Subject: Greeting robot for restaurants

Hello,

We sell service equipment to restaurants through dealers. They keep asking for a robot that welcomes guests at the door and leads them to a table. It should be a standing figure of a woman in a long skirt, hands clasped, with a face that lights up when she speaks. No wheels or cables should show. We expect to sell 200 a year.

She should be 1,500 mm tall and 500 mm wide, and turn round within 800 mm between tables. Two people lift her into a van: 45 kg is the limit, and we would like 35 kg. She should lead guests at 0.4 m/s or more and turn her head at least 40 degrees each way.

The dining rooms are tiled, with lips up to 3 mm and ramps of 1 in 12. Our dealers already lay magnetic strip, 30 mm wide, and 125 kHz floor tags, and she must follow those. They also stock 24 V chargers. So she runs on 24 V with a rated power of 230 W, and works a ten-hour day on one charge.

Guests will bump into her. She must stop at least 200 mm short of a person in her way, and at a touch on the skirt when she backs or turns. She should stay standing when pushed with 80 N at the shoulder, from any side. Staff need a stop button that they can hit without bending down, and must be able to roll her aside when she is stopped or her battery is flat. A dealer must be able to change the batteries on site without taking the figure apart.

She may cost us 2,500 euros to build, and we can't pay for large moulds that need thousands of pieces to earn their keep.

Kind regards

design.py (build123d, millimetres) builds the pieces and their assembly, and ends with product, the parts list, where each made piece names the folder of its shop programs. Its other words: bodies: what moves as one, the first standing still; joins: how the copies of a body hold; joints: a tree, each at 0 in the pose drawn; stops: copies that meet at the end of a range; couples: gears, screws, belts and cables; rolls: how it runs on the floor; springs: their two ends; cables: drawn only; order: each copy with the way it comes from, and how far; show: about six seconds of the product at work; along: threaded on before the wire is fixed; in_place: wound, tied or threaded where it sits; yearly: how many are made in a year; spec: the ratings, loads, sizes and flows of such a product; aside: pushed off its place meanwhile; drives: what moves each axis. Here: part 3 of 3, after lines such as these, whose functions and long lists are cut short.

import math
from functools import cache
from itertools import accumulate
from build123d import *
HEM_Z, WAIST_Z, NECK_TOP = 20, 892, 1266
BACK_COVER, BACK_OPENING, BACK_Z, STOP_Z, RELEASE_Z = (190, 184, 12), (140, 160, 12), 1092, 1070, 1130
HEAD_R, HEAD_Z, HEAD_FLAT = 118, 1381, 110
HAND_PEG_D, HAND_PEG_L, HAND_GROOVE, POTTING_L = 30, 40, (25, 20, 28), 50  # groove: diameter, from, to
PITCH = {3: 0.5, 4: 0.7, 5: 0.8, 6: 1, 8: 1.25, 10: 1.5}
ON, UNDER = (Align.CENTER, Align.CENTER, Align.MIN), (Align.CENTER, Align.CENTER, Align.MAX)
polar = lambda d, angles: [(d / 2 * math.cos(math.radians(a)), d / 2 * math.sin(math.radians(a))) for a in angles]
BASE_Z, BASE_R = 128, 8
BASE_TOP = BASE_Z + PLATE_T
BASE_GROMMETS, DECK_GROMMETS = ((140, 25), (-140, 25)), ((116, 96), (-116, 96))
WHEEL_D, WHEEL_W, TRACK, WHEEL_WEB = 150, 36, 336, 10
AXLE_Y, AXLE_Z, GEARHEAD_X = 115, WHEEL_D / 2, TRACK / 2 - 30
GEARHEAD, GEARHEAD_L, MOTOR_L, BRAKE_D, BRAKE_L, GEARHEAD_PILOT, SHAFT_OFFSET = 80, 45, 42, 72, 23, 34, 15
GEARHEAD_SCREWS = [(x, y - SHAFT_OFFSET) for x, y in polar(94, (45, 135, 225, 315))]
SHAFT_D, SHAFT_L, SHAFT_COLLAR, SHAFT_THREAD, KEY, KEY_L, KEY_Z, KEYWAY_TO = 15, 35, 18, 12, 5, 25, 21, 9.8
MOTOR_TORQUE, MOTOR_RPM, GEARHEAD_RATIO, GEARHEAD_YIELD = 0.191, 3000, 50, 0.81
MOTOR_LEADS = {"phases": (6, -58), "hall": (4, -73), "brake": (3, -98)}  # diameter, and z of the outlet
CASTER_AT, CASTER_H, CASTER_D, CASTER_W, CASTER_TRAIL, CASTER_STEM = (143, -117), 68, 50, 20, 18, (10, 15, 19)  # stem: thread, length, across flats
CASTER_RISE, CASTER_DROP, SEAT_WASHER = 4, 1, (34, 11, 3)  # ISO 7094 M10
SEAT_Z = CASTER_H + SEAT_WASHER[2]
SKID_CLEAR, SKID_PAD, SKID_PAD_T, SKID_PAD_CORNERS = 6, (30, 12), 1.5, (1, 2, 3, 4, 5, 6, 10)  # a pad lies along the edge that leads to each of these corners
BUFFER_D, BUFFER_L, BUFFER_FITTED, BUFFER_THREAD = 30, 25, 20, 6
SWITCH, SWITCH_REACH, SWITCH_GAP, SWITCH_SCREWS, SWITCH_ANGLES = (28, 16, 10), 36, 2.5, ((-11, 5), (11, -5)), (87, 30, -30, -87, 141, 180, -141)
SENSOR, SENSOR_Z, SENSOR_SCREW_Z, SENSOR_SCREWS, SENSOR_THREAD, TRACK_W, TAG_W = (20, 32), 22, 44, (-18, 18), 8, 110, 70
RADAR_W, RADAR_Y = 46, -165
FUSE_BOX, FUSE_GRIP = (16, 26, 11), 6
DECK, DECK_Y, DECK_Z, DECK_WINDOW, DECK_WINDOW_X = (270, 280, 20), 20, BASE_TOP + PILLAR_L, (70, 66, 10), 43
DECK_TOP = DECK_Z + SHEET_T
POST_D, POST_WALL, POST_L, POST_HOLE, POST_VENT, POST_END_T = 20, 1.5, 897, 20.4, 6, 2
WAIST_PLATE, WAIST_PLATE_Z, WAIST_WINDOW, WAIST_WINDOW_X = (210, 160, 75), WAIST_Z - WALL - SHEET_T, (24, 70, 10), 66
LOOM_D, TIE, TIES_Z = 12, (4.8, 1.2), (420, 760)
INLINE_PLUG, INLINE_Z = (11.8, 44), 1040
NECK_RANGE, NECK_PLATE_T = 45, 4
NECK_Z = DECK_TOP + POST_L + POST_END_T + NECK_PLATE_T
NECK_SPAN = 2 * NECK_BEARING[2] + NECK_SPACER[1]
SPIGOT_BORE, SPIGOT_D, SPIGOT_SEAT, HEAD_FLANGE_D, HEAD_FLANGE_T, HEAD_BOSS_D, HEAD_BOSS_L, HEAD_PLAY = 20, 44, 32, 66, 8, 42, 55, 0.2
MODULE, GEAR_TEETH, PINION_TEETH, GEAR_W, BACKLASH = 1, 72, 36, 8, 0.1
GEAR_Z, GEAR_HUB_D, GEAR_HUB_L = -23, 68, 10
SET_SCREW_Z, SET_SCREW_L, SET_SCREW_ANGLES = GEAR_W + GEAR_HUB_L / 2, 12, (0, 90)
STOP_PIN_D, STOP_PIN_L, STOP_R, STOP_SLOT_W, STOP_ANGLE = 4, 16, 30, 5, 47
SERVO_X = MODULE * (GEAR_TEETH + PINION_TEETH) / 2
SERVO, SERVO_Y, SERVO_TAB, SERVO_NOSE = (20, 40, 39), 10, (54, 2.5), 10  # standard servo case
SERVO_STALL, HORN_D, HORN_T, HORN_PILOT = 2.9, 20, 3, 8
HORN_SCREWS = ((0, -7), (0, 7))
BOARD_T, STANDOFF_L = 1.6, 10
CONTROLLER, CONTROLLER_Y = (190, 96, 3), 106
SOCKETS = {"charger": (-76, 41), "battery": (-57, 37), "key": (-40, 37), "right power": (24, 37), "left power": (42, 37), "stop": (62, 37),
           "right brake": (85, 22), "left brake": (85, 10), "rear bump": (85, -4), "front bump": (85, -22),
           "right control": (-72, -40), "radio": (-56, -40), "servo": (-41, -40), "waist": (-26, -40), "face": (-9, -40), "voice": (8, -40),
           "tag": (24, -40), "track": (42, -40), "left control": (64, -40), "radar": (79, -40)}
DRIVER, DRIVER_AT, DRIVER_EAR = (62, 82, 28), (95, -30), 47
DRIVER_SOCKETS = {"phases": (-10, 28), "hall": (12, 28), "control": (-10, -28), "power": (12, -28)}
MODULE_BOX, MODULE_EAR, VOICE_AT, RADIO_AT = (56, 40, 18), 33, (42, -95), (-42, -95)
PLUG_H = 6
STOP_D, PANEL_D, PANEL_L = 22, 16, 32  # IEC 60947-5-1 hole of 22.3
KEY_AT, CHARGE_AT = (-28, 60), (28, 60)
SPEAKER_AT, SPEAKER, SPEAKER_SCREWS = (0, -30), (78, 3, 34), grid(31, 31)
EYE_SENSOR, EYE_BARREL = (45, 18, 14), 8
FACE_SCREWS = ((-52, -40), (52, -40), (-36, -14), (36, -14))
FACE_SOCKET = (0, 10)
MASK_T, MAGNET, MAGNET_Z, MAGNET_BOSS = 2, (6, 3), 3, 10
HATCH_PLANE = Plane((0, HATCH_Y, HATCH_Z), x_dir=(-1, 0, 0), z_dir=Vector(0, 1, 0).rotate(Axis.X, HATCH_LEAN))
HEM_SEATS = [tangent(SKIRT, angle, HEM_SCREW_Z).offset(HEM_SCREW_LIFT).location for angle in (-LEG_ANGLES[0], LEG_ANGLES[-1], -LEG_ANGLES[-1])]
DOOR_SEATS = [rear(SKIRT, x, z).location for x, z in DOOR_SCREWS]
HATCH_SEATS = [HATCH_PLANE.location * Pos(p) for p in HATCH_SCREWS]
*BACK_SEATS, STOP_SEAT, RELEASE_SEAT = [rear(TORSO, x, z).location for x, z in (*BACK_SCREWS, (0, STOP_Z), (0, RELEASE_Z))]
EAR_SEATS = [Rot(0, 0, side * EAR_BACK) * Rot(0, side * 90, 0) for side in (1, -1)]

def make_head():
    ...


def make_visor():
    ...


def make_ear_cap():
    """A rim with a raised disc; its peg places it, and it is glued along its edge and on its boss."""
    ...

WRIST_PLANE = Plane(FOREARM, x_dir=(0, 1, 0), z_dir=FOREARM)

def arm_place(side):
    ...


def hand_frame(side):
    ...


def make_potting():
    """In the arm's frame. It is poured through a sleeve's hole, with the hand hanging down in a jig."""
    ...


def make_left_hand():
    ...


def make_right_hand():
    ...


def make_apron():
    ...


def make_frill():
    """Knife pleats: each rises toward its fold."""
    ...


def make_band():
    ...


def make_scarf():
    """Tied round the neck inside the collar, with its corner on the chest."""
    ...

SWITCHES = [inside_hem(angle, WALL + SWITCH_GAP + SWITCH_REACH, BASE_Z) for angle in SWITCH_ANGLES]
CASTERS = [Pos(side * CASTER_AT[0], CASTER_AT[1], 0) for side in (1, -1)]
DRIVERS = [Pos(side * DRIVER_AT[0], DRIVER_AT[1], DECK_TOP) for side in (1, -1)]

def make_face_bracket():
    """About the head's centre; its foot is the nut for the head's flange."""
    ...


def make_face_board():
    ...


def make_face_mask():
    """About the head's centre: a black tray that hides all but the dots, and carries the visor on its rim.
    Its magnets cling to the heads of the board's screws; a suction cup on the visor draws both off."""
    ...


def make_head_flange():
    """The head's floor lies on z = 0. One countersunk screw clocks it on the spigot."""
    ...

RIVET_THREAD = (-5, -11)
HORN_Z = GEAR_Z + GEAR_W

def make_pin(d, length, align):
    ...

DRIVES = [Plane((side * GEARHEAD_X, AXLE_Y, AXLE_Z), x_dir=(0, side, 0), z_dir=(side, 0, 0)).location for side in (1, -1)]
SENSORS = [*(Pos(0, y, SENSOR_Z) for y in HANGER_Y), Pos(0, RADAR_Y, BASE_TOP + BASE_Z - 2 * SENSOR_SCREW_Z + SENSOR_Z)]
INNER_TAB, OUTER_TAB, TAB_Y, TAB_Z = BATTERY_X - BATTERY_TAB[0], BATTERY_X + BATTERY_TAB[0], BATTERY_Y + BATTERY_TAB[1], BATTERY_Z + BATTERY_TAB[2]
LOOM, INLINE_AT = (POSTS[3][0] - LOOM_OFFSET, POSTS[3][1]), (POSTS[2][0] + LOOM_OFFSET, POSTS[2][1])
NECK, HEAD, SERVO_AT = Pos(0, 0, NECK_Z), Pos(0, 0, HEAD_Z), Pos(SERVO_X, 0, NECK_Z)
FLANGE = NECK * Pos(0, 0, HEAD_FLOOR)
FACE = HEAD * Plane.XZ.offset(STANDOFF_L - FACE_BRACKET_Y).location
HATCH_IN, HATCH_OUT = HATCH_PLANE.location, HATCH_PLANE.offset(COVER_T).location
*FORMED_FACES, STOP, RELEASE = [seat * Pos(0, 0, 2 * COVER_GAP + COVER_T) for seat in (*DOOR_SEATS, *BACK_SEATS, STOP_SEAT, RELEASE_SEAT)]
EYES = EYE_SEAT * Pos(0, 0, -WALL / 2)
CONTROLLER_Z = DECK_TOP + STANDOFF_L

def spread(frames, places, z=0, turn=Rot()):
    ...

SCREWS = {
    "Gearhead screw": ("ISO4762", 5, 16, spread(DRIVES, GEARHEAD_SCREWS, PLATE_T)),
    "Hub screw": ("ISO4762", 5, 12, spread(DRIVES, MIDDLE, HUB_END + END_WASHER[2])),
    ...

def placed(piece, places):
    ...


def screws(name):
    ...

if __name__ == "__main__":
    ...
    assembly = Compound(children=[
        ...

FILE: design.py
        hand_frame(1) * make_left_hand(),  # Left hand-1
        hand_frame(-1) * make_right_hand(),  # Right hand-1
        *placed(make_potting(), [arm_place(side) for side in (1, -1)]),  # Wrist potting
        FLANGE * make_head_flange(),  # Head flange-1
        HEAD * make_head(),  # Head-1
        HEAD * make_visor(),  # Visor-1
        *placed(make_ear_cap(), [HEAD * seat for seat in EAR_SEATS]),  # Ear cap
        HEAD * make_face_bracket(),  # Face bracket-1
        FACE * make_face_board(),  # Face board-1
        HEAD * make_face_mask(),  # Face mask-1
        *placed(make_pin(*MAGNET, ON), spread([FACE], FACE_SCREWS, BOARD_T + MAGNET_Z)),  # Magnet
        Pos() * make_apron(),  # Apron-1
        Pos() * make_frill(),  # Apron frill-1
        Pos() * make_band(),  # Apron band-1
        Pos() * make_scarf(),  # Scarf-1
        *screws("Gearhead screw"),  # Gearhead screw
        *screws("Hub screw"),  # Hub screw
        *screws("Wheel screw"),  # Wheel screw
        *screws("Bracket screw"),  # Bracket screw
        *screws("Hanger screw"),  # Hanger screw
        *screws("Guide screw"),  # Guide screw
        *screws("Plunger screw"),  # Plunger screw
        *screws("Leg screw"),  # Leg screw
        *screws("Skid screw"),  # Skid screw
        *screws("Toe screw"),  # Toe screw
        *screws("Sensor screw"),  # Sensor screw
        *screws("Switch screw"),  # Switch screw
        *screws("Clamp screw"),  # Clamp screw
        *screws("Bar screw"),  # Bar screw
        *screws("Pillar screw"),  # Pillar screw
        *screws("Unit screw"),  # Unit screw
        *screws("Board screw"),  # Board screw
        *screws("Face screw"),  # Face screw
        *screws("Post screw"),  # Post screw
        *screws("Neck screw"),  # Neck screw
        *screws("Servo screw"),  # Servo screw
        *screws("Pinion screw"),  # Pinion screw
        *screws("Head screw"),  # Head screw
        *screws("Flange screw"),  # Flange screw
        *screws("Hem screw"),  # Hem screw
        *screws("Waist screw"),  # Waist screw
        *screws("Shoulder screw"),  # Shoulder screw
        *screws("Yoke screw"),  # Yoke screw
        *screws("Cover screw"),  # Cover screw
        *screws("Speaker screw"),  # Speaker screw
    ])


# ---------------------------------------------------------------- product
UP, DOWN, LEFT, RIGHT, BACK, FRONT = (0, 0, 1), (0, 0, -1), (1, 0, 0), (-1, 0, 0), (0, 1, 0), (0, -1, 0)  # left and right are the robot's own
HATCH_WAY = tuple(HATCH_PLANE.z_dir)
WHITE, RED, BLACK, ZINC = "#f4f3f0 paint", "#c4101c paint", "#26272a paint", "zinc steel"
STEEL, ALUMINIUM, NYLON = "mild steel S235", "aluminium 6061-T6", "PA6"
against = lambda way: tuple(-v for v in way)
axis_of = lambda place: tuple(Plane(place).z_dir)
point = lambda place, *p: tuple((place * Pos(*p)).position)


def some(name, first=1, last=None):
    """The names of copies first to last; of a kind of screw, all by default."""
    return [f"{name}-{k}" for k in range(first, (last or len(SCREWS[name][3])) + 1)]


def half(name, side, each):
    """The copies of the left (1) or right (2) unit."""
    return some(name, (side - 1) * each + 1, side * each)


def put(copies, way=None, travel=0):
    return {"put": [copies] if isinstance(copies, str) else copies, **({"from": way, "travel": travel} if way else {})}


def reach_in(copy, *moves):
    """A piece that goes into a shell: its way from its place out."""
    return {"put": [copy], "path": [list(move) for move in moves]}


def made(name, material, finish, **more):
    return name, {"folder": name.lower().replace(" ", "_"), "material": material, "finish": finish, **more}


def bought(name, what, finish, material, grams, **more):
    return name, {"bought": what, "finish": finish, "material": material, "grams": grams, **more}


def thread(male, d, z0, z1, at=(0, 0), pitch=None):
    return {"male": male, "d": d, "pitch": pitch or PITCH[d], "from": [*at, z0], "to": [*at, z1]}


def drive_steps(side):
    out, inward = axis_of(DRIVES[side - 1]), against(axis_of(DRIVES[side - 1]))
    return {"group": f"drive {side}", "steps": [
        put([f"Gearmotor-{side}", f"Output shaft-{side}"]), put(f"Key-{side}", BACK if side == 1 else FRONT, 8), put(f"Motor bracket-{side}", out, 100),
        put(half("Gearhead screw", side, 4), out, 45), put(f"Hub-{side}", out, 35), put(f"End washer-{side}", out, 10), put(f"Hub screw-{side}", out, 20),
        put(f"Wheel-{side}", out, 40), put(half("Wheel washer", side, 4), out, 20), put(half("Wheel screw", side, 4), out, 35)]}


def caster_steps(k):
    return [{"group": f"caster {k}", "steps": [put([f"Caster {piece}-{k}" for piece in ("stem", "fork", "wheel")]), put(f"Seat washer-{k}", UP, 20), put(f"Plunger-{k}", UP, 20),
                                               put(f"Caster spring-{k}", UP, 80)]},
            put(f"@caster {k}", DOWN, 90), put(f"End washer-{k + 2}", UP, 10), put(f"Plunger screw-{k}", UP, 20)]


def skid_steps(k, side):
    return [{"group": f"{side} skid", "steps": [put(f"{side.title()} skid-1"), put(half("Skid pad", k, len(SKID_PAD_CORNERS)), DOWN, 15)]},
            put(f"@{side} skid", DOWN, 25), put(half("Skid screw", k, 3), DOWN, 35)]


def arm_steps(side, name):
    out, k = (LEFT, 1) if side > 0 else (RIGHT, 2)
    return [reach_in(f"Shoulder plate-{k}", (-25 * side, 0, -70), (-74 * side, -20, -20), (0, 0, -200)),
            {"group": name, "steps": [put(f"{name} arm-1"), put(f"{name} hand-1", axis_of(arm_place(side) * WRIST_PLANE.location), HAND_PEG_L + 10),
                                      {"put": [f"Wrist potting-{k}"], "in_place": "poured"}]},
            put(f"@{name}", out, 400), put(half("Rubber washer", k, 2), out, 90), put(half("Shoulder sleeve", k, 2), out, 90), put(half("Shoulder screw", k, 2), out, 100),
            put(f"{name} shoulder cap-1", tuple(Vector(side, 0, 0.1).normalized()), 100)]


def cover_steps(seats, first):
    return [put(f"Cover {name}-{k}", axis_of(seat), 20) for k, seat in enumerate(seats, first) for name in ("washer", "screw")]


def rivet_steps(seats, first):
    return [put(f"Rivet nut-{k}", axis_of(seat), 15) for k, seat in enumerate(seats, first)]


def lead(d, finish, *stations, head_from=None):
    """A cable through stations (point, direction); those from head_from on turn with the head."""
    return {"d": d, "finish": f"{finish} rubber",
            "through": [["head" if head_from and k >= head_from else "base", list(p), list(Vector(way).normalized())] for k, (p, way) in enumerate(stations)]}


def socket(name, way=UP, aside=0):
    x, y = SOCKETS[name]
    return (x + aside, y + CONTROLLER_Y, CONTROLLER_Z + BOARD_T + PLUG_H), way


def driver_socket(side, name):
    return point(DRIVERS[side - 1], *DRIVER_SOCKETS[name], DRIVER[2] + PLUG_H), DOWN


def module_socket(at, x, way=DOWN):
    return (at[0] + x, at[1] + 10, DECK_TOP + MODULE_BOX[2] + PLUG_H), way


def panel_tab(face):
    return point(face, 0, 0, -PANEL_L - PLUG_H), against(axis_of(face))


def arch(start, end, z):
    """From one upright station over to another, with its crown at height z."""
    a, b = Vector(start[0]), Vector(end[0])
    return start, (((a.X + b.X) / 2, (a.Y + b.Y) / 2, z), (b.X - a.X, b.Y - a.Y, 0)), end


def through(grommet, place, z):
    """One of six places round a grommet's bore."""
    (x, y), = polar(11.6, [60 * place])
    return (grommet[0] + (x if grommet[0] > 0 else -x), grommet[1] + y, z), UP


def climb(side, place, end, crown):
    """From under the base plate through its grommet and the deck's, and over to a socket."""
    low, high = BASE_GROMMETS[side - 1], DECK_GROMMETS[side - 1]
    return (through(low, place, BASE_Z - 8), through(low, place, BASE_TOP + 8), through(high, place, DECK_Z - 8),
            *arch(through(high, place, DECK_TOP + 25), end, DECK_TOP + crown))


def motor_leads(side, name):
    """The right motor's outlets face the back, and its leads turn over it."""
    s, leads = (1 if side == 1 else -1), []
    ends = (driver_socket(side, "phases"), 75), (driver_socket(side, "hall"), 65), (socket(f"{name} brake", DOWN), 56 if side == 1 else 110)
    for place, ((d, z), end) in enumerate(zip(MOTOR_LEADS.values(), ends)):
        x, y, height = point(DRIVES[side - 1], -GEARHEAD / 2 - PLUG_H, -SHAFT_OFFSET, z)
        over = [((x, y + 30, height + 29), UP), ((x, y, height + 58), FRONT), ((x, AXLE_Y - 45, height + 58), FRONT)] * (side == 2)
        leads.append(lead(d, "black", ((x, y, height), (0, -s, 0)), *over, ((s * 114, 22 - 7 * place, 86), (s, 0, 0)), *climb(side, place, *end)))
    return leads


def sensor_lead(sensor, width, place, name):
    x, y, z = point(sensor, width / 2 - 8, -SENSOR[0] / 2, SENSOR[1] + PLUG_H)
    return lead(4, "grey", ((x, y, z), UP), ((x + 22, y + 16, 98), (1, 1, 0)), ((120 + 4 * place, -10, 92), BACK), *climb(1, place, socket(name, DOWN), 40 + 8 * place))


def switch_plug(k, way=1, aside=0):
    switch = SWITCHES[k - 1]
    return point(switch, aside, -SWITCH[1] / 2 - PLUG_H, -SWITCH[2] / 2), tuple(Plane(switch).y_dir * -way)


def switch_link(first, second, *stations):
    """From one bump switch to the next in its loop."""
    return lead(3, "grey", switch_plug(first, 1, -2), *stations, switch_plug(second, -1, 2))


def riser(x, y):
    """Up along a post, to which it is tied, and through the waist."""
    return *(((LOOM[0] + 0.7 * x, LOOM[1] + 0.7 * y, z), UP) for z in TIES_Z), ((x, y, WAIST_PLATE_Z - 20), UP), ((x, y, WAIST_Z + 15), UP)


IN = against(HATCH_WAY)
GEARMOTOR = "brushless gear motor 24 V 60 W with Hall sensors and power-off brake with hand release, 80 mm, 3000 rpm geared 50:1"
CASTER, SERVO_NAME, APRON = "swivel stem castor 50 mm, M10 x 15, 40 kg", "hobby servo 5 V 3 A, 30 kg cm, 270 deg, with round horn", "waist apron with pleated frill and ties"
SENSOR_THREADS = [{**thread(False, 4, 0, 0), "from": [x, 0, SENSOR_SCREW_Z - SENSOR_Z], "to": [x, -SENSOR_THREAD, SENSOR_SCREW_Z - SENSOR_Z]} for x in SENSOR_SCREWS]
# The skirt's lip passes the bump switches while they are slid back in their slots.
SWITCHES_BACK = {copy: tuple(Plane(switch).y_dir * -5) for k, switch in enumerate(SWITCHES, 1) for copy in (f"Bump switch-{k}", f"Nut plate-{k}", *half("Switch screw", k, 2))}
SIDES = ((1, "left"), (2, "right"))
WHEEL_TORQUE, NECK_RATIO = MOTOR_TORQUE * GEARHEAD_RATIO * GEARHEAD_YIELD, GEAR_TEETH / PINION_TEETH

product = {
    "name": "Restaurant greeting robot",
    "yearly": 200,
    "pieces": dict([
        *[made(name, NYLON, WHITE) for name in ("Skirt", "Torso", "Head", "Left arm", "Right arm")],
        *[made(name, "ABS", RED) for name in ("Chest frame", "Collar")],
        *[made(name, "ABS", WHITE) for name in ("Battery door", "Back cover")],
        *[made(name, "resin", RED) for name in ("Left shoulder cap", "Right shoulder cap", "Ear cap")],
        *[made(name, "resin", WHITE) for name in ("Left hand", "Right hand")],
        made("Visor", "acrylic", "#0c0c10 tinted clear"),
        made("Hatch", "aluminium 5052-H32", WHITE), made("Hanger", "aluminium 5052-H32", "aluminium"),
        *[made(name, STEEL, BLACK) for name in ("Base plate", "Deck", "Post", "Waist plate", "Yoke", "Battery clamp", "Battery bar")],
        *[made(name, STEEL, ZINC) for name in ("Motor bracket", "Neck plate", "Shoulder plate", "Nut plate", "Face bracket")],
        made("Battery mat", "rubber", "black rubber"), made("Clamp pad", "foam", "black foam"),
        *[made(name, "acetal (POM)", "black plastic") for name in ("Leg", "Caster guide")],
        made("Caster spring", "spring steel", "blackened steel"),
        made("Hub", "steel C45", "blackened steel"),
        *[made(name, "free-cutting steel 11SMnPb30", ZINC) for name in ("Pillar", "Plunger")],
        *[made(name, ALUMINIUM, "aluminium") for name in ("Neck housing", "Bearing spacer", "Spigot", "Neck gear", "Head flange", "Shoulder sleeve", "Waist bush")],
        made("Pinion", "brass C360", "brass"),
        made("Face mask", "PETG", "#050506 plastic"),
        made("Face board", "FR4", "black plastic"),
        made("Controller board", "FR4", "green plastic"),
        *[made(name, "structural steel S355", BLACK) for name in ("Left skid", "Right skid")],
        made("Skid pad", "PTFE slideway liner", "dark grey plastic"), made("Skid post", ALUMINIUM, "aluminium"), made("Toe", "PTFE", "white plastic"),
        bought("Gearmotor", GEARMOTOR, "#303236 paint", "aluminium", 2000, threads=[thread(False, 5, 0, -14, at) for at in GEARHEAD_SCREWS]),
        bought("Output shaft", GEARMOTOR, "steel", "steel", 100, threads=[thread(False, 5, SHAFT_L, SHAFT_L - SHAFT_THREAD)]),
        bought("Key", "parallel key DIN 6885 A 5 x 5 x 25", "steel", "steel", 4.7),
        bought("Neck bearing outer", "ball bearing 6808-2RS 40 x 52 x 7", "steel", "steel", 21),
        bought("Neck bearing inner", "ball bearing 6808-2RS 40 x 52 x 7", "steel", "steel", 12),
        bought("End washer", "shaft end washer 22 x 5.3 x 2.5", ZINC, "steel", 7),
        bought("Cover washer", "thick washer DIN 7349 M5", ZINC, "steel", 2.4), bought("Yoke washer", "thick washer DIN 7349 M6", ZINC, "steel", 4.6),
        bought("Rivet nut", "knurled rivet nut M5 with small head, for walls of 2.5 to 4", ZINC, "steel", 1.8, threads=[thread(False, 5, *RIVET_THREAD)], set=True),
        bought("Hem buffer", "soft cellular polyurethane buffer 30 x 25 with M5 insert, 2.5 N/mm", "black foam", "foam", 6, threads=[thread(False, 5, 0, -BUFFER_THREAD)]),
        bought("Rubber washer", "rubber washer 14 x 24 x 8, NBR 70 Shore A", "black rubber", "rubber NBR", 3),
        bought("Seat washer", "extra large washer ISO 7094 M10", ZINC, "steel", 19),
        bought("Wrist potting", "filled epoxy casting resin, 40 ml", "grey plastic", "resin", 50),
        bought("Wheel", "bolt-on drive wheel 150 x 36, rubber tyre on a nylon centre", "black rubber", "PA6", 520),
        bought("Caster stem", CASTER, ZINC, "steel", 55, threads=[thread(True, CASTER_STEM[0], CASTER_H, CASTER_H + CASTER_STEM[1])]),
        bought("Caster fork", CASTER, ZINC, "steel", 65), bought("Caster wheel", CASTER, "grey plastic", "PA6", 40),
        bought("Battery", "sealed lead-acid battery 12 V 12 Ah", "#202124 plastic", "ABS", 3700),
        bought("Motor driver", "brushless motor driver 24 V 8 A with Hall inputs, enable input and electric braking", "#2c4a78 paint", "aluminium", 190),
        bought("Voice module", "voice playback module 5 V with 3 W amplifier", "grey plastic", "ABS", 45),
        bought("Radio receiver", "remote control receiver 433 MHz 5 V", "black plastic", "ABS", 35),
        bought("Track sensor", "magnetic guide sensor, 8 Hall elements, 5 V", "#2c4a78 paint", "aluminium", 120, threads=SENSOR_THREADS),
        bought("Tag reader", "RFID floor tag reader 125 kHz, 5 V", "black plastic", "ABS", 60, threads=SENSOR_THREADS),
        bought("Radar sensor", "pulsed radar distance sensor 60 GHz, 5 V, 0.1 to 2 m, beam 120 x 60 deg", "black plastic", "ABS", 30, threads=SENSOR_THREADS),
        bought("Bump switch", "microswitch with long spring lever and roller, 15 mm overtravel, normally closed, 24 V 3 A", "black plastic", "PA6", 9),
        bought("Inline plug", "keyed in-line plug and socket M8, 3 pins", "black plastic", "PA6", 8),
        bought("Waist sensor", "infrared distance sensor 5 V, 0.2 to 1.5 m", "black plastic", "ABS", 10),
        bought("Servo", SERVO_NAME, "black plastic", "PA6", 58),
        bought("Servo horn", SERVO_NAME, "aluminium", "aluminium", 6, threads=[thread(False, 3, HORN_Z, HORN_Z + HORN_T, at) for at in HORN_SCREWS]),
        bought("Stop button", "emergency stop switch 22 mm, latching, 24 V 3 A", "red plastic", "PA6", 45, threads=[thread(True, STOP_D, 0, -12, pitch=1)]),
        bought("Release button", "push button switch 16 mm, momentary, 24 V 3 A", "chrome", "brass", 18, threads=[thread(True, PANEL_D, 0, -12, pitch=1)]),
        bought("Key switch", "ignition key switch 22 mm, 24 V 20 A", "chrome", "zinc", 60, threads=[thread(True, STOP_D, 0, -12, pitch=1)]),
        bought("Fuse holder", "insulated blade fuse holder for a 6.3 battery tab, with fuse 15 A", "red plastic", "PA6", 8),
        bought("Charge socket", "charging socket GX16, 2 pins, 24 V 5 A", "chrome", "zinc", 16, threads=[thread(True, PANEL_D, 0, -12, pitch=1)]),
        bought("Button nut", "panel nut M22 x 1", "black plastic", "PA6", 2, threads=[thread(False, STOP_D, 0, 4, pitch=1)]),
        bought("Panel nut", "panel nut M16 x 1", "chrome", "brass", 3, threads=[thread(False, PANEL_D, 0, 3, pitch=1)]),
        bought("Speaker", "loudspeaker 78 mm, 4 ohm 5 W", "black plastic", "steel", 170),
        bought("Foam sleeve", "foam rubber tube 16 x 6, 40 long", "black foam", "foam", 1.5),
        bought("Base grommet", "rubber grommet for a 24 hole in 5 mm", "black rubber", "rubber", 3),
        bought("Grommet", "rubber grommet for a 24 hole in 3 mm", "black rubber", "rubber", 3),
        bought("Tube insert", "weld-in threaded tube end M6 for 20 x 1.5 tube", BLACK, "mild steel S235", 24, threads=[thread(False, 6, POST_END_T, -13)]),
        bought("Cable tie", "cable tie 200 x 4.8", "black plastic", "PA6", 1.3),
        bought("Standoff", "hexagon standoff M3 x 10, male and female", "brass", "brass", 2, threads=[thread(True, 3, 0, -5), thread(False, 3, STANDOFF_L, STANDOFF_L - 7)]),
        bought("Apron", APRON, "#e2a9b0 fabric", "fabric", 35), bought("Apron frill", APRON, "#bc1a2e fabric", "fabric", 20), bought("Apron band", APRON, "#bc1a2e fabric", "fabric", 10),
        bought("Scarf", "satin neck scarf 50 x 50 cm", "#c2185b fabric", "fabric", 22),
        ("Guide washer", {"bought": "ISO7089 M5"}), ("Speaker nut", {"bought": "ISO10511 M4"}),
        ("Wheel washer", {"bought": "ISO7089 M6"}), ("Magnet", {"bought": f"MAGNET {MAGNET[0]}x{MAGNET[1]}"}),
        ("Set screw", {"bought": f"ISO4026 M5x{SET_SCREW_L}"}), ("Stop pin", {"bought": f"ISO2338 {STOP_PIN_D}x{STOP_PIN_L}"}),
        *[(name, {"bought": f"{standard} M{d}x{length}"}) for name, (standard, d, length, _) in SCREWS.items()],
    ]),
    "bodies": {
        "base": ["Base plate-1"],
        **{name: [f"Wheel-{k}", f"Hub-{k}", f"Output shaft-{k}", f"Key-{k}", f"End washer-{k}", f"Hub screw-{k}", *half("Wheel screw", k, 4), *half("Wheel washer", k, 4)]
           for k, name in ((1, "left wheel"), (2, "right wheel"))},
        **{f"{side} plunger": [f"Plunger-{k}", f"Caster stem-{k}", f"Seat washer-{k}", f"End washer-{k + 2}", f"Plunger screw-{k}"] for k, side in SIDES},
        "left fork": ["Caster fork-1"], "left roller": ["Caster wheel-1"], "right fork": ["Caster fork-2"], "right roller": ["Caster wheel-2"],
        "head": ["Spigot-1", "Neck gear-1", "Stop pin-1", *some("Set screw", 1, 2), *some("Neck bearing inner", 1, 2), "Head-1", "Visor-1", *some("Ear cap", 1, 2), "Head flange-1",
                 "Flange screw-1", "Face bracket-1", "Face board-1", "Face mask-1", *some("Head screw"), *some("Standoff", 6, 9), *some("Face screw"), *some("Magnet", 1, 4)],
        "pinion": ["Pinion-1", "Servo horn-1", *some("Pinion screw")],
    },
    "joins": [
        *[[post, plate, "weld"] for post in some("Post", 1, 4) for plate in ("Deck-1", "Waist plate-1")],  # MIG fillets, in a jig
        *[["Yoke-1", post, "weld"] for post in some("Post", 3, 4)],
        *[[f"Tube insert-{k}", f"Post-{k}", "weld"] for k in range(1, 5)],
        *[[ring_, "Neck housing-1", "press"] for ring_ in some("Neck bearing outer", 1, 2)],
        *[[ring_, "Spigot-1", "press"] for ring_ in some("Neck bearing inner", 1, 2)],
        ["Stop pin-1", "Neck gear-1", "press"], ["Fuse holder-1", "Battery-1", "press"],
        *[[nut, "Skirt-1", "stake"] for nut in some("Rivet nut", 1, 8)], *[[nut, "Torso-1", "stake"] for nut in some("Rivet nut", 9, 12)],
        *[join for k in (1, 2) for join in ([f"Clamp pad-{k}", f"Battery clamp-{k}", "glue"], [f"Clamp pad-{k + 2}", f"Battery clamp-{k}", "glue"], [f"Ear cap-{k}", "Head-1", "glue"])],
        *[[f"Foam sleeve-{k}", f"Pillar-{k}", "glue"] for k in range(1, 5)],
        *[[piece, "Torso-1", "glue"] for piece in ("Chest frame-1", "Collar-1", "Waist sensor-1")],
        *[[f"{side} {piece}-1", f"{side} arm-1", "glue"] for side in ("Left", "Right") for piece in ("hand", "shoulder cap")],  # the caps with silicone, cut to reach the arm's screws
        *[[f"Wrist potting-{k}", f"{side.title()} {piece}-1", "glue"] for k, side in SIDES for piece in ("hand", "arm")],
        ["Visor-1", "Face mask-1", "glue"],
        *[[pad, f"{side.title()} skid-1", "glue"] for k, side in SIDES for pad in half("Skid pad", k, len(SKID_PAD_CORNERS))],  # epoxy, between the liner's etched back and masked steel
        *[join for k in range(1, 5) for join in ([f"Magnet-{k}", "Face mask-1", "glue"], [f"Magnet-{k}", f"Face screw-{k}", "magnet"])],
        *[[tie, "Post-4", "tie"] for tie in some("Cable tie", 1, 2)], *[["Cable tie-3", piece, "tie"] for piece in ("Post-3", "Inline plug-1")],
        ["Apron-1", "Skirt-1", "tie"], ["Scarf-1", "Torso-1", "tie"],
    ],
    "joints": [
        *[joint for s, side in ((1, "left"), (-1, "right")) for joint in (
            {"name": f"{side} wheel", "type": "hinge", "on": "base", "moves": f"{side} wheel", "at": [s * TRACK / 2, AXLE_Y, AXLE_Z], "axis": LEFT},
            {"name": f"{side} suspension", "type": "slide", "on": "base", "moves": f"{side} plunger", "at": [s * CASTER_AT[0], CASTER_AT[1], BASE_Z], "axis": UP,
             "range": [-CASTER_DROP, CASTER_RISE]},
            {"name": f"{side} swivel", "type": "hinge", "on": f"{side} plunger", "moves": f"{side} fork", "at": [s * CASTER_AT[0], CASTER_AT[1], CASTER_H - 10], "axis": UP},
            {"name": f"{side} roller", "type": "hinge", "on": f"{side} fork", "moves": f"{side} roller", "at": [s * CASTER_AT[0], CASTER_AT[1] + CASTER_TRAIL, CASTER_D / 2],
             "axis": LEFT})],
        {"name": "neck", "type": "hinge", "on": "base", "moves": "head", "at": [0, 0, NECK_Z + NECK_SPAN / 2], "axis": UP, "range": [-NECK_RANGE, NECK_RANGE]},
        {"name": "pinion", "type": "hinge", "on": "base", "moves": "pinion", "at": [SERVO_X, 0, NECK_Z - SERVO_NOSE], "axis": UP},
    ],
    "stops": [{"joint": f"{side} suspension", "at": end, "between": [washer, f"Caster guide-{k}"]} for k, side in SIDES
              for end, washer in ((CASTER_RISE, f"Seat washer-{k}"), (-CASTER_DROP, f"End washer-{k + 2}"))],
    "springs": [{"copy": f"Caster spring-{k}", "from": [f"{side} plunger", point(CASTERS[k - 1], 0, 0, SEAT_Z)], "to": ["base", point(CASTERS[k - 1], 0, 0, BASE_Z)]} for k, side in SIDES],
    "couples": [{"follows": "pinion", "drive": "neck", "ratio": -NECK_RATIO, "between": ["Pinion-1", "Neck gear-1"]}],
    "rolls": {"along": FRONT, "wheels": [["left wheel", "Wheel-1"], ["right wheel", "Wheel-2"], ["left roller", "Caster wheel-1"], ["right roller", "Caster wheel-2"]]},

    "drives": [
        *[{"joint": joint, "by": [f"Gearmotor-{k}", f"Output shaft-{k}"], "rated": round(WHEEL_TORQUE, 1), "peak": round(1.5 * WHEEL_TORQUE, 1),
           "speed": 6 * MOTOR_RPM / GEARHEAD_RATIO, "brake": True} for k, joint in ((1, "left wheel"), (2, "right wheel"))],
        {"joint": "neck", "by": ["Servo-1", "Servo horn-1"], "rated": round(0.3 * SERVO_STALL * NECK_RATIO, 1), "peak": round(0.9 * SERVO_STALL * NECK_RATIO, 1), "speed": 60, "brake": False},
    ],
    # Rails. Battery, 24 V: two 12 V 12 Ah in series, a 15 A fuse on the plus tab itself, then the controller's XT30 socket; the charger (2 A) feeds it through a diode.
    #   24 V switched, 13.3 A at the peak: through the key switch; feeds the converter and, through a 1.1 A resettable fuse, the face (0.1 A) and the stop button.
    #   24 V behind the stop button, 0.7 A: both relays' coils, both brakes, the drivers' enable inputs and their precharge. The button drops them all without the processor.
    #   Release, 24 V, 0.5 A: from the battery or the charger, ahead of the key, through a 0.75 A resettable fuse and the release button. While that is held, both brakes
    #     lift and it is rolled by hand, whatever key and stop button do; the drivers get nothing from it. With a dead battery the brakes' hand levers free it.
    #   Drive, 24 V, 2 x 3.8 A rated and 2 x 5.7 A peak: through a relay for 20 A DC; the drivers are enabled only while its coil is on. Before it closes, the processor switches
    #     a 47 ohm 5 W precharge on for half a second, behind a 0.1 A resettable fuse; it reads this rail to find a short or a welded contact.
    #   5 V, 5 A: the converter on the controller; feeds the processor, voice module (0.7 A), radio and sensors and, through the second relay, the servo (3 A stalled).
    # Each wheel motor: a phase lead and a Hall lead (its encoder) to its driver, and a brake lead (0.25 A, lifted only while it drives) to the controller.
    # Each driver: a power lead and a control lead (enable, speed, direction, pulses). The processor stops and brakes at a bump, at a held wheel, off the track and on charge.
    # It brakes when radar or waist sensor see anything 400 ahead of the hem, and stands within 100. It backs and turns on the spot with 0.1 m/s at the hem,
    #   from which it stands within 6, inside the hem's travel.
    # Servo, face board, waist sensor (through its in-line plug): one lead each, up between the posts; stop and release buttons share a fourth, of four cores.
    # Track sensor, tag reader, radar, radio, voice module: one lead each. Bump switches: the front four in series, and the rear three. Speaker: from the voice module.
    # No fans. Ground meets the chassis at one plated screw hole of the controller.
    "cables": [
        lead(4, "red", ((INNER_TAB, TAB_Y, TAB_Z), BACK), ((0, TAB_Y + INNER_TAB, TAB_Z), RIGHT), ((-INNER_TAB, TAB_Y, TAB_Z), FRONT)),
        *[lead(4, colour, ((s * OUTER_TAB, y, TAB_Z), BACK), through(DECK_GROMMETS[side - 1], 5, DECK_Z - 4),
               *arch(through(DECK_GROMMETS[side - 1], 5, DECK_TOP + 25), socket("battery", DOWN, -2.5 * s), DECK_TOP + crown))
          for side, s, colour, y, crown in ((1, 1, "red", TAB_Y + FUSE_BOX[1] - FUSE_GRIP, 95), (2, -1, "black", TAB_Y, 60))],
        lead(6, "black", panel_tab(HATCH_OUT * Pos(KEY_AT)), ((15, 90, 430), DOWN), ((-40, 138, 330), DOWN), socket("key", DOWN)),
        lead(5, "black", panel_tab(HATCH_OUT * Pos(CHARGE_AT)), ((-35, 90, 430), DOWN), ((-76, 138, 330), DOWN), socket("charger", DOWN)),
        *motor_leads(1, "left"), *motor_leads(2, "right"),
        lead(6, "red", *arch(socket("left power"), driver_socket(1, "power"), 385)),
        lead(6, "red", socket("right power"), ((-20, 100, 360), (-1, -0.8, 0)), ((-75, 10, 370), (-0.2, -1, 0)), driver_socket(2, "power")),
        lead(4, "grey", *arch(socket("left control"), driver_socket(1, "control"), 355)),
        lead(4, "grey", *arch(socket("right control"), driver_socket(2, "control"), 355)),
        lead(4, "grey", socket("radio"), ((-54, 25, 325), FRONT), ((-52, -50, 325), (0.2, -1, 0)), module_socket(RADIO_AT, 0)),
        lead(4, "grey", socket("voice"), ((4, 30, 320), FRONT), ((10, -50, 322), (0.2, -1, 0)), module_socket(VOICE_AT, -16)),
        lead(4, "grey", module_socket(VOICE_AT, 16, UP), ((58, -40, 345), (0, 1, 0.2)), ((54, 70, 375), (-0.3, 1, 0.2)), (point(HATCH_IN, *SPEAKER_AT, -SPEAKER[2]), HATCH_WAY)),
        sensor_lead(SENSORS[0], TRACK_W, 4, "track"), sensor_lead(SENSORS[1], TAG_W, 3, "tag"),
        lead(4, "grey", (point(SENSORS[2], RADAR_W / 2 - 8, -SENSOR[0] / 2, SENSOR[1] + PLUG_H), UP), ((50, -125, 312), (0.5, 1, 0.3)), ((72, 20, 330), BACK), socket("radar", DOWN)),
        switch_link(1, 2, ((135, -30, 110), (-1, -1, 0)), ((104, -105, 110), FRONT)), switch_link(2, 3, ((0, -98, 110), RIGHT)),
        switch_link(3, 4, ((-104, -105, 110), BACK), ((-135, -30, 110), (-1, 1, 0))),
        lead(3, "grey", switch_plug(4, 1, -2), ((-157, -10, 105), DOWN), ((-151, 5, 88), (0.4, 1, 0)), *climb(2, 4, socket("front bump", DOWN), 120)),
        lead(3, "grey", switch_plug(5), ((95, 184, 116), RIGHT), ((25, 196, 120), RIGHT), switch_plug(6, -1, -2)),
        lead(3, "grey", switch_plug(6, 1, 2), ((-25, 196, 120), RIGHT), ((-95, 186, 120), RIGHT), switch_plug(7, -1, -2)),
        lead(3, "grey", switch_plug(7, 1, 2), ((-108, 160, 110), FRONT), ((-112, 72, 110), FRONT), ((-126, 42, 90), (-1, -1, 0)), *climb(2, 3, socket("rear bump", DOWN), 130)),
        lead(4, "grey", socket("waist"), ((-12, 55, 345), (0.6, -0.4, 1)), *riser(-4, -4), ((*INLINE_AT, INLINE_Z - INLINE_PLUG[1] / 2), UP)),
        lead(4, "grey", ((*INLINE_AT, INLINE_Z + INLINE_PLUG[1] / 2), UP), ((INLINE_AT[0], 15, INLINE_Z + 47), FRONT), ((-14, -12, INLINE_Z), DOWN),
             (point(EYES, 0, 0, -EYE_BARREL - EYE_SENSOR[2]), axis_of(EYES))),
        lead(4, "grey", socket("servo"), ((-16, 60, 350), (0.8, -0.3, 1)), *riser(4, -4), ((45, 0, 1060), (0.7, 0, 1)), ((86, 10, 1150), UP), ((86, 10, NECK_Z + 2), UP),
             ((SERVO_X + SERVO[0] / 2, SERVO_Y, NECK_Z + 24), RIGHT)),
        lead(4, "yellow", socket("stop"), ((40, 95, 345), (-0.5, -1, 0.7)), *riser(4, 4), ((8, -22, 1010), UP), ((4, 20, STOP_Z), BACK), (panel_tab(STOP)[0], axis_of(STOP))),
        lead(3, "yellow", panel_tab(STOP), ((16, 57, STOP_Z + 6), (1, 0, 0.2)), ((31, 57, STOP_Z + 30), UP), ((16, 57, RELEASE_Z - 10), (-1, 0, 0.2)), (panel_tab(RELEASE)[0], axis_of(RELEASE))),
        lead(5, "black", socket("face"), ((0, 56, 345), (0.3, -0.3, 1)), *riser(-4, 4), ((-8, 6, 1020), UP), ((0, 0, NECK_Z + GEAR_Z - 15), UP),
             (point(FLANGE, 0, 0, HEAD_BOSS_L + 5), UP), ((0, 8, HEAD_Z - 20), UP), (point(FACE, *FACE_SOCKET, -PLUG_H), FRONT), head_from=8),
    ],
    "order": [
        put("Base plate-1"), put(some("Base grommet", 1, 2), UP, 12), put(some("Pillar", 1, 4), UP, 10), put(some("Pillar screw", 1, 4), DOWN, 25),
        drive_steps(1), put("@drive 1", DOWN, 160), drive_steps(2), put("@drive 2", DOWN, 160), put(some("Bracket screw"), DOWN, 110),
        *[{"group": sensor, "steps": [put(f"Hanger-{k}"), put(f"{sensor}-1", FRONT, 20), put(half("Sensor screw", k, 2), BACK, 35)]}
          for k, sensor in ((1, "Track sensor"), (2, "Tag reader"), (3, "Radar sensor"))],
        put("@Track sensor", DOWN, 130), put("@Tag reader", DOWN, 130), put(some("Hanger screw", 1, 4), DOWN, 110), put("@Radar sensor", UP, 20), put(some("Hanger screw", 5), UP, 100),
        put(some("Caster guide", 1, 2), UP, 70), put(some("Guide washer", 1, 6), UP, 10), put(some("Guide screw"), UP, 20), *caster_steps(1), *caster_steps(2),
        put(some("Leg", 1, 4) + some("Skid post", 1, 4), DOWN, 130), put(some("Leg screw"), UP, 30),
        put(some("Nut plate", 1, 7), UP, 10), put(some("Bump switch", 1, 7), DOWN, 135), put(some("Switch screw"), DOWN, 135),
        *[step for k, side in SIDES for step in skid_steps(k, side)], put(some("Toe", 1, 2), DOWN, 25), put(some("Toe screw"), DOWN, 35),
        *[{"group": f"clamp {k}", "steps": [put(f"Battery clamp-{k}"), put(f"Clamp pad-{k}", DOWN, 10), put(f"Clamp pad-{k + 2}", BACK, 25)]} for k in (1, 2)],
        put("Battery mat-1", UP, 140), put(some("Foam sleeve", 1, 4), UP, 135), put("@clamp 1", UP, 50), put("@clamp 2", UP, 50), put(some("Clamp screw"), UP, 15),
        {"group": "frame", "steps": [put("Deck-1"), put(some("Post", 1, 4), UP, 20), put("Waist plate-1", UP, 300), put("Yoke-1", BACK, 20),
                                     put(some("Tube insert", 1, 4), UP, 20), put(some("Grommet", 1, 3), UP, 12)]},
        put("@frame", UP, 30), put(some("Pillar screw", 5), UP, 25),
        put([*some("Motor driver", 1, 2), "Voice module-1", "Radio receiver-1"], UP, 40), put(some("Unit screw"), UP, 35),
        put(some("Standoff", 1, 5), UP, 12), put("Controller board-1", UP, 30), put(some("Board screw"), UP, 40),
        # The spigot is pressed into the upper bearing while a tube, through the housing's open end, backs the inner ring.
        # The lower bearing is pressed by a flat sleeve on both its rings, with spigot and housing each backed, so that no balls carry the force.
        {"group": "neck", "steps": [
            put("Neck housing-1"), put(["Neck bearing outer-1", "Neck bearing inner-1"], DOWN, 35), put("Spigot-1", UP, 70), put("Bearing spacer-1", DOWN, 50),
            put(["Neck bearing outer-2", "Neck bearing inner-2"], DOWN, 35), put("Neck plate-1", DOWN, 30), put(some("Neck screw"), UP, 35),
            {"group": "gear", "steps": [put("Neck gear-1"), put("Stop pin-1", UP, 25)]}, put("@gear", DOWN, 30), put("Set screw-1", LEFT, 16), put("Set screw-2", BACK, 16),
            put(["Servo-1", "Servo horn-1"], UP, 25), put(some("Servo screw"), UP, 30), put("Pinion-1", DOWN, 12), put(some("Pinion screw"), DOWN, 16)]},
        put("@neck", UP, 40), put(some("Post screw"), UP, 25), put("Inline plug-1", BACK, 40), {"put": some("Cable tie", 1, 3), "in_place": "tied"},
        {"group": "skirt", "steps": [put("Skirt-1"), *rivet_steps(HATCH_SEATS + DOOR_SEATS, 1),
                                     *[step for k, seat in enumerate(HEM_SEATS, 1) for step in
                                       (put(f"Hem buffer-{k}", against(axis_of(seat)), 30), put(f"Hem screw-{k}", axis_of(seat), 12))]]},
        {**put("@skirt", UP, 1320), "aside": SWITCHES_BACK}, put(some("Waist bush", 1, 3), UP, 15), put(some("Waist screw"), UP, 20),
        {"group": "torso", "steps": [put("Torso-1"), *rivet_steps(BACK_SEATS, 9), reach_in("Waist sensor-1", Plane(EYES).z_dir * -70, (0, 0, -100)),
                                     put("Chest frame-1", FRONT, 40), put("Collar-1", UP, 60), *arm_steps(-1, "Right"), *arm_steps(1, "Left")]},
        put("@torso", UP, 650), put(some("Yoke washer", 1, 4), BACK, 70), put(some("Yoke screw"), BACK, 80),
        {"group": "back", "steps": [put("Back cover-1"), put("Stop button-1", axis_of(STOP), 45), put("Button nut-1", against(axis_of(STOP)), 45),
                                    put("Release button-1", axis_of(RELEASE), 45), put("Panel nut-1", against(axis_of(RELEASE)), 45)]},
        put("@back", BACK, 60), *cover_steps(BACK_SEATS, 9),
        {"put": ["Apron-1", "Apron frill-1", "Apron band-1"], "in_place": "tied"},
        {"group": "head", "steps": [put("Head-1"), *[put(f"Ear cap-{k}", axis_of(seat), 20) for k, seat in enumerate(EAR_SEATS, 1)],
                                    reach_in("Face bracket-1", (0, 0, 43), (0, -160, 0)), put("Head flange-1", DOWN, 60), put(some("Head screw"), DOWN, 20)]},
        put("@head", UP, 75), put("Flange screw-1", FRONT, 110),
        put(some("Standoff", 6, 9), FRONT, 90), put("Face board-1", FRONT, 90), put(some("Face screw"), FRONT, 80),
        {"group": "mask", "steps": [put("Face mask-1"), put(some("Magnet", 1, 4), BACK, 10), put("Visor-1", FRONT, 20)]}, put("@mask", FRONT, 90),
        {"put": ["Scarf-1"], "in_place": "tied"},
        {"group": "hatch", "steps": [put("Hatch-1"), put(["Key switch-1", "Charge socket-1"], HATCH_WAY, 45), put(["Button nut-2", "Panel nut-2"], IN, 45),
                                     put("Speaker-1", IN, 20), put(some("Speaker screw"), HATCH_WAY, 15), put(some("Speaker nut", 1, 4), IN, 15)]},
        put("@hatch", HATCH_WAY, 70), *cover_steps(HATCH_SEATS, 1),
        *[reach_in(battery, (0, 160, 0), (0, 0, 5), (0, 240, 0)) for battery in some("Battery", 1, 2)], put("Battery bar-1", BACK, 250), put(some("Bar screw"), BACK, 250), put("Fuse holder-1", BACK, 260),
        put("Battery door-1", BACK, 60), *cover_steps(DOOR_SEATS, 5),
    ],
    "show": [{"light": True, "seconds": 0.5}, {"move": {"roll": 700}, "seconds": 2}, {"move": {"neck": 40}, "seconds": 0.9}, {"move": {"neck": -40}, "seconds": 1.6},
             {"move": {"neck": 0}, "seconds": 0.9}],
    # Rated power: wheels 2 x 3.8 A x 24 V = 182 W, brakes 12 W, converter 30 W, face and relays 4 W.
    # In service it stands at 7 W, and takes 40 W more in the quarter of the time that it drives: 17 W, or 170 of its 288 Wh in 10 hours.
    "spec": {"size": [500, None, 1500], "grams": 35000, "volts": 24, "watts": 230, "run_hours": 10},
}
